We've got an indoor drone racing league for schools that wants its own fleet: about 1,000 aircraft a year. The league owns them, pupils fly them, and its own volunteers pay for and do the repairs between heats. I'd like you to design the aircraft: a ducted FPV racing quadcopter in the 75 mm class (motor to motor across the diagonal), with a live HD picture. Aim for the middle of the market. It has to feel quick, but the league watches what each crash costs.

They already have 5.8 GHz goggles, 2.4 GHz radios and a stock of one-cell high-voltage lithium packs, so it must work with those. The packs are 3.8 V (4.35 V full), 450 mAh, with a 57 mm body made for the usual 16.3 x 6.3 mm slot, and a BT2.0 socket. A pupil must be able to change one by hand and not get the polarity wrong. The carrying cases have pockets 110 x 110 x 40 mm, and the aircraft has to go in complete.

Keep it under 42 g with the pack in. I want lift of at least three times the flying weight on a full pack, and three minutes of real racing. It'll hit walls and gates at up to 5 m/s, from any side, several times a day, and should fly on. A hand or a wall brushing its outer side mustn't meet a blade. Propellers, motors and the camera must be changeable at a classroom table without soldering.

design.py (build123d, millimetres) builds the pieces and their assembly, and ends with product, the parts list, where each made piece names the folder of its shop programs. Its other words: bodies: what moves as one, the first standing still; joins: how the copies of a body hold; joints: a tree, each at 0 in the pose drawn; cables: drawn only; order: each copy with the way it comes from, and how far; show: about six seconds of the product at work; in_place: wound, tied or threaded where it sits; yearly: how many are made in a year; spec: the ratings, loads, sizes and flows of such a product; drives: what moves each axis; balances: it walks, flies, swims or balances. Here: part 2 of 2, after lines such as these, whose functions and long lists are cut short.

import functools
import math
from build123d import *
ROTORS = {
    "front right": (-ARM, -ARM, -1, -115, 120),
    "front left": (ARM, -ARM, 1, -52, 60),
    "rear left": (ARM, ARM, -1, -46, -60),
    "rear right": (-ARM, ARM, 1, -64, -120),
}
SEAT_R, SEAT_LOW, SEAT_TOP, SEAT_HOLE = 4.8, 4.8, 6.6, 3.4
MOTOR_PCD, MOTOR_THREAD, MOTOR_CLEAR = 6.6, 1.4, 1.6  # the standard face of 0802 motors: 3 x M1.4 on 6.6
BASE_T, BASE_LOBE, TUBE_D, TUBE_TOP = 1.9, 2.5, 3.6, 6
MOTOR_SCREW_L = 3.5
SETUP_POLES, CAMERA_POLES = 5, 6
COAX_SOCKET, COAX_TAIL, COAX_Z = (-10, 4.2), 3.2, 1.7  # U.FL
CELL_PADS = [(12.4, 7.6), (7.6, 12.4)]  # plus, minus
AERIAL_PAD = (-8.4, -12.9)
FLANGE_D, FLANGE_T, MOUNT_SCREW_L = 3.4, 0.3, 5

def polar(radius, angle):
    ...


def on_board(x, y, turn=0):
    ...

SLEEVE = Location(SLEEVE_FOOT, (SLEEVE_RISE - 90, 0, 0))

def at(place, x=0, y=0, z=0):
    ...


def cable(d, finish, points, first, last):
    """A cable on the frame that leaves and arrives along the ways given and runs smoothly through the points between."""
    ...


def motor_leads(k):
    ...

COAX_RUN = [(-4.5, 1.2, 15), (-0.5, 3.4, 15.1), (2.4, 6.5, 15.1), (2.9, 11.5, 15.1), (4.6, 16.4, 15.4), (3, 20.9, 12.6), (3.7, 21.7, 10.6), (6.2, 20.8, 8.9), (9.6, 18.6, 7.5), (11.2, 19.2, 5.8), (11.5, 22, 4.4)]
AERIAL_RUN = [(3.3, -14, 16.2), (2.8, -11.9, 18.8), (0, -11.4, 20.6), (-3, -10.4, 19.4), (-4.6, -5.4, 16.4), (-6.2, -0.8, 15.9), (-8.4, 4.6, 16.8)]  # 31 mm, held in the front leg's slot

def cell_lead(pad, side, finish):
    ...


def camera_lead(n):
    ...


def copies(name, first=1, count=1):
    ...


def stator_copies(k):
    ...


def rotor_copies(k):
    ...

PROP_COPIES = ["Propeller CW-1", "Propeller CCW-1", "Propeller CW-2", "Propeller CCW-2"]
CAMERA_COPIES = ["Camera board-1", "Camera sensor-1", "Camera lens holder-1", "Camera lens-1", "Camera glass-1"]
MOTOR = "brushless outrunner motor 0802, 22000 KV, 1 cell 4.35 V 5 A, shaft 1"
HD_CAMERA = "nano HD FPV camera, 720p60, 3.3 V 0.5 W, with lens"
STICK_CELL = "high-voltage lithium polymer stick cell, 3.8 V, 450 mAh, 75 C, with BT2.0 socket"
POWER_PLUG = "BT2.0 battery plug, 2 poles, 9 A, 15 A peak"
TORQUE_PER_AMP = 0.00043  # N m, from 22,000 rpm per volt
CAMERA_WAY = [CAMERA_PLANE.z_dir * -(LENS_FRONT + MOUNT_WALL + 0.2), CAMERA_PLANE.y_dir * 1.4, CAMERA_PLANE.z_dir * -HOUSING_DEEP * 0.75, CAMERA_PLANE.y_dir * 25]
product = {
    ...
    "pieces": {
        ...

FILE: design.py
        "Propeller CW": {"folder": "propeller_cw", "material": "PA6", "finish": "#f2d000 plastic"},
        "Propeller CCW": {"folder": "propeller_ccw", "material": "PA6", "finish": "#f2d000 plastic"},
        "Motor base": {"bought": MOTOR, "material": "aluminium 7075", "finish": "red anodised", "grams": 0.22,
                       "threads": [{"male": False, "d": MOTOR_THREAD, "pitch": 0.3, "from": [*polar(MOTOR_PCD / 2, a), 0], "to": [*polar(MOTOR_PCD / 2, a), BASE_T]} for a in (60, 180, 300)]},
        "Motor lead tab": {"bought": MOTOR, "material": "FR4", "finish": "black plastic", "grams": 0.02},
        "Motor stator": {"bought": MOTOR, "material": "electrical steel", "finish": "blackened steel", "grams": 0.33},
        "Motor coil": {"bought": MOTOR, "material": "copper", "finish": "copper", "grams": 0.03},
        "Motor bearing": {"bought": MOTOR, "material": "bearing steel", "finish": "steel", "grams": 0.035},
        "Motor bell": {"bought": MOTOR, "material": "aluminium 7075", "finish": "#d9a514 paint", "inside": "red anodised", "grams": 0.14},
        "Motor flux ring": {"bought": MOTOR, "material": "mild steel", "finish": "#d9a514 paint", "grams": 0.43},
        "Motor magnet": {"bought": MOTOR, "material": "neodymium", "finish": "nickel", "grams": 0.021},
        "Motor shaft": {"bought": MOTOR, "material": "stainless steel 420", "finish": "stainless steel", "grams": 0.08},
        "Motor washer": {"bought": MOTOR, "material": "brass", "finish": "brass", "grams": 0.002},
        "Motor clip": {"bought": MOTOR, "material": "spring steel", "finish": "blackened steel", "grams": 0.004},
        "Motor screw": {"bought": "pan head screw M1.4 x 3.5, cross recess, with nylon locking patch", "material": "steel", "finish": "blackened steel", "grams": 0.05,
                        "threads": [{"male": True, "d": MOTOR_THREAD, "pitch": 0.3, "from": [0, 0, 0], "to": [0, 0, -MOTOR_SCREW_L]}]},
        "Mount screw": {"bought": "flanged thread-forming screw 1.4 x 5, cross recess", "material": "steel", "finish": "chrome", "grams": 0.08,
                        "threads": [{"male": True, "d": MOTOR_THREAD, "pitch": -0.45, "from": [0, 0, 0], "to": [0, 0, -MOUNT_SCREW_L]}]},
        "Grommet": {"bought": "silicone damping grommet 4.6 x 3.4 for a 1 mm flight board", "material": "silicone", "finish": "black rubber", "grams": 0.03},
        "Motor socket": {"bought": "PicoBlade board socket 53047-0310, 3 poles, 1.25 mm pitch, upright", "material": "PA6", "finish": "white plastic", "grams": 0.06},
        "Motor plug": {"bought": "PicoBlade crimp plug 51021-0300, 3 poles, 1.25 mm pitch", "material": "PA6", "finish": "white plastic", "grams": 0.04},
        "Setup socket": {"bought": "JST SUR board socket, 5 poles, 0.8 mm pitch, upright, for the USB adapter", "material": "PA6", "finish": "white plastic", "grams": 0.04},
        "Camera socket": {"bought": "JST SUR board socket, 6 poles, 0.8 mm pitch, upright", "material": "PA6", "finish": "white plastic", "grams": 0.05},
        "Camera plug": {"bought": "JST SUR plug, 6 poles, 0.8 mm pitch", "material": "PA6", "finish": "white plastic", "grams": 0.03},
        "Antenna socket": {"bought": "U.FL coaxial board socket", "material": "brass", "finish": "gold", "grams": 0.02},
        "Antenna plug": {"bought": "U.FL coaxial plug", "material": "brass", "finish": "gold", "grams": 0.04},
        "Video antenna": {"bought": "5.8 GHz sleeved dipole antenna on 0.8 mm coaxial cable", "material": "brass and shrink sleeve", "finish": "#26282a plastic", "grams": 0.3},
        "Antenna tie": {"bought": "waxed lacing twine, 0.4 mm", "material": "polyester twine", "finish": "black rubber", "grams": 0.005},
        "Camera board": {"bought": HD_CAMERA, "material": "FR4", "finish": "black plastic", "grams": 0.7},
        "Camera sensor": {"bought": HD_CAMERA, "material": "silicon", "finish": "dark grey plastic", "grams": 0.05},
        "Camera lens holder": {"bought": HD_CAMERA, "material": "PC", "finish": "black plastic", "grams": 0.4},
        "Camera lens": {"bought": HD_CAMERA, "material": "aluminium", "finish": "black plastic", "grams": 0.9},
        "Camera glass": {"bought": HD_CAMERA, "material": "glass", "finish": "#15161c plastic", "grams": 0.05},
        "Cell pad": {"bought": "self-adhesive foam battery pad 15 x 7.5 x 2.5, with acrylic adhesive for polypropylene", "material": "EVA foam", "finish": "black rubber", "grams": 0.03},
        "Cell": {"bought": STICK_CELL, "material": "lithium polymer pouch", "finish": "dark grey plastic", "grams": 11.8},  # sold apart from the aircraft
        "Cell cap": {"bought": STICK_CELL, "material": "PA6", "finish": "black plastic", "grams": 0.6},
        "Cell contact": {"bought": STICK_CELL, "material": "brass", "finish": "gold", "grams": 0.15},
        "Cell plug": {"bought": POWER_PLUG, "material": "PA6", "finish": "black plastic", "grams": 0.16},
        "Cell plug pin": {"bought": POWER_PLUG, "material": "brass", "finish": "gold", "grams": 0.033},
        "Cell band": {"bought": "nitrile O-ring 15 x 1, 70 Shore A", "material": "nitrile rubber", "finish": "black rubber", "grams": 0.05},
    },
    "bodies": {"frame": ["Frame-1"], **{f"{name} rotor": [*rotor_copies(k), PROP_COPIES[k]] for k, name in enumerate(ROTORS)}},
    "joins": [
        *[[prop, f"Motor shaft-{k + 1}", "press"] for k, prop in enumerate(PROP_COPIES)],
        *[[name, "Main board-1", "solder"] for name in (*copies("Motor socket", 1, 4), "Setup socket-1", "Camera socket-1", "Antenna socket-1")],
        ["Camera board-1", "Camera mount-1", "snap"],
        ["Camera lens-1", "Camera mount-1", "press"],
        ["Cell pad-1", "Frame-1", "glue"],
        ["Cell-1", "Frame-1", "press"],  # it slides by hand between the legs up to its stop, and the foam holds it there with about 5 N
        ["Antenna tie-1", "Frame-1", "tie"],
        ["Antenna tie-1", "Video antenna-1", "tie"],
        ["Cell band-1", "Frame-1", "tie"],  # stretched from the holder's rear strap to the plug, it pulls the cell forward with about 5 N
        ["Cell band-1", "Cell plug-1", "tie"],
        # Plugs hold by their sprung contacts and small detents, and come out by hand
        *[[f"Motor plug-{k}", f"Motor socket-{k}", "press"] for k in (1, 2, 3, 4)],
        ["Camera plug-1", "Camera socket-1", "press"],
        ["Antenna plug-1", "Antenna socket-1", "press"],
        *[[f"Cell plug pin-{k}", f"Cell contact-{k}", "press"] for k in (1, 2)],
        # Inside the bought camera, cell and plug
        ["Camera sensor-1", "Camera board-1", "solder"],
        ["Camera lens holder-1", "Camera board-1", "glue"],
        ["Camera lens-1", "Camera lens holder-1", "glue"],  # screwed in to focus on an M7 thread, then locked with glue
        ["Camera glass-1", "Camera lens-1", "glue"],  # the front one of a stack of lenses
        ["Cell cap-1", "Cell-1", "glue"],  # taped on
        *[[f"Cell contact-{k}", "Cell-1", "solder"] for k in (1, 2)],  # to the cell's two tabs, clear of its pouch
        *[[f"Cell plug pin-{k}", "Cell plug-1", "press"] for k in (1, 2)],
    ],
    "joints": [{"name": name, "type": "hinge", "on": "frame", "moves": f"{name} rotor", "at": [x, y, SEAT_TOP], "axis": [0, 0, hand]} for name, (x, y, hand, _, _) in ROTORS.items()],
    # With its propeller a rotor hovers at 26,000 rpm and 1 A. On a full cell it reaches 51,000 rpm and 3.5 A and lifts 36 g: together 3.9 times the weight
    "drives": [{"joint": name, "by": [f"Motor stator-{k + 1}", f"Motor flux ring-{k + 1}"], "rated": 3 * TORQUE_PER_AMP, "peak": 5 * TORQUE_PER_AMP, "speed": 60000 * 6, "brake": False} for k, name in enumerate(ROTORS)],
    "balances": True,  # it flies
    # Rails and leads
    # VBAT: the cell, 3.8 V (4.35 full), 2.6 A in a hover and 14.6 A at full throttle, by the red and black lead to J1 and through the 20 A fuse F1; pulling the plug cuts the drives
    #   The cell is charged off the aircraft and has no protection chip. U6 reads its voltage, and its current at the shunt R1: it warns the pilot, caps the throttle at the plug's 15 A, and disarms when a motor jams
    # VSYS: VBAT through the transistor Q25, or 5 V from the USB adapter on J7 through D1, 0.5 A; on USB alone the motors and the video transmitter are dead
    # +3V3: buck-boost U8 from VSYS, rated 2 A and loaded with 0.4 A: flight processor U6, gyro U7, speed controllers, receiver U3 and U4, camera
    # +1V3: step-down U9 from VBAT, rated 2 A and loaded with 1.1 A: video encoder U1 and transceiver U2; the amplifier U5 takes VBAT
    # +2V5 and +2V85: regulators U10 and U15 from +3V3, 0.3 A: the port between U1 and U2, and the amplifier's reference
    # Motors: speed controllers U11 to U14 with three transistor pairs each, 5 A, by three leads each from J2 to J5; speed is read from the idle phase
    #   Their plugs are the ones that 0802 motors are sold with: a hover is within their steady 1 A, bursts of throttle are over it
    # Camera: six wires to J6. Video antenna: coaxial cable from J8. Receiver: an enamelled quarter-wave wire on J9. No brake, encoder, stop button or fan
    "cables": [
        *[lead for k in range(4) for lead in motor_leads(k)],
        cell_lead(CELL_PADS[0], 1, "red rubber"),
        cell_lead(CELL_PADS[1], -1, "black rubber"),
        *[camera_lead(n) for n in range(CAMERA_POLES)],
        cable(0.8, "black rubber", [at(on_board(*COAX_SOCKET), COAX_TAIL, 0, COAX_Z), *COAX_RUN, at(SLEEVE)], (1, 1, 0), at(SLEEVE, z=1) - at(SLEEVE)),
        cable(0.4, "copper", [at(on_board(*AERIAL_PAD)), *AERIAL_RUN], (0, 0, 1), (0, 1, 0.3)),
    ],
    "order": [
        {"put": ["Frame-1"]},
        {"put": ["Cell pad-1"], "from": [0, 0, -1], "travel": 12},
        *[{"put": stator_copies(k) + rotor_copies(k), "from": [0, 0, 1], "travel": 20} for k in range(4)],
        {"put": copies("Motor screw", 1, 12), "from": [0, 0, -1], "travel": 10},
        {"group": "board", "steps": [
            {"put": ["Main board-1"]},
            {"put": copies("Motor socket", 1, 4), "from": [0, 0, -1], "travel": 10},
            {"put": ["Setup socket-1", "Camera socket-1", "Antenna socket-1"], "from": [0, 0, 1], "travel": 10},
            *[{"put": [f"Grommet-{k + 1}"], "from": [*polar(1, 90 * k), 0], "travel": 8} for k in range(4)],
        ]},
        {"put": ["@board"], "from": [0, 0, 1], "travel": 20},  # the cell's plug hangs from it on the soldered leads, drops through the holder's open rear, and is led aft under the post
        {"put": ["Video antenna-1"], "from": [0, 0, -1], "travel": 10},
        {"put": ["Antenna plug-1"], "from": [0, 0, 1], "travel": 10},  # it is led up on the antenna's cable through the opening behind the rear post
        {"put": ["Antenna tie-1"], "in_place": "tied"},
        {"group": "camera", "steps": [
            {"put": ["Camera mount-1"]},
            {"put": CAMERA_COPIES, "path": [list(move) for move in CAMERA_WAY]},
        ]},
        {"put": ["@camera"], "from": [0, 0, 1], "travel": 20},
        {"put": copies("Mount screw", 1, 4), "from": [0, 0, 1], "travel": 10},
        {"put": ["Camera plug-1"], "from": [0, 0, 1], "travel": 10},
        {"put": copies("Motor plug", 1, 4), "from": [0, 0, -1], "travel": 14},
        {"put": PROP_COPIES, "from": [0, 0, 1], "travel": 12},
        {"put": ["Cell-1", "Cell cap-1", *copies("Cell contact", 1, 2)], "from": [0, 1, 0], "travel": 80},
        {"put": ["Cell plug-1", *copies("Cell plug pin", 1, 2)], "from": [0, 1, 0], "travel": 20},
        {"put": ["Cell band-1"], "in_place": "tied"},  # hooked on the strap from below and stretched by hand over the plug
    ],
    "show": [
        *[{"move": {name: 360}, "seconds": 0.5} for name in ROTORS],
        {"move": {name: 1440 for name in ROTORS}, "seconds": 1.5},
        {"move": {name: 5040 for name in ROTORS}, "seconds": 2.5, "steady": True},
    ],
    "spec": {"grams": 37, "size": [98, 98, 37], "volts": 3.8},
}
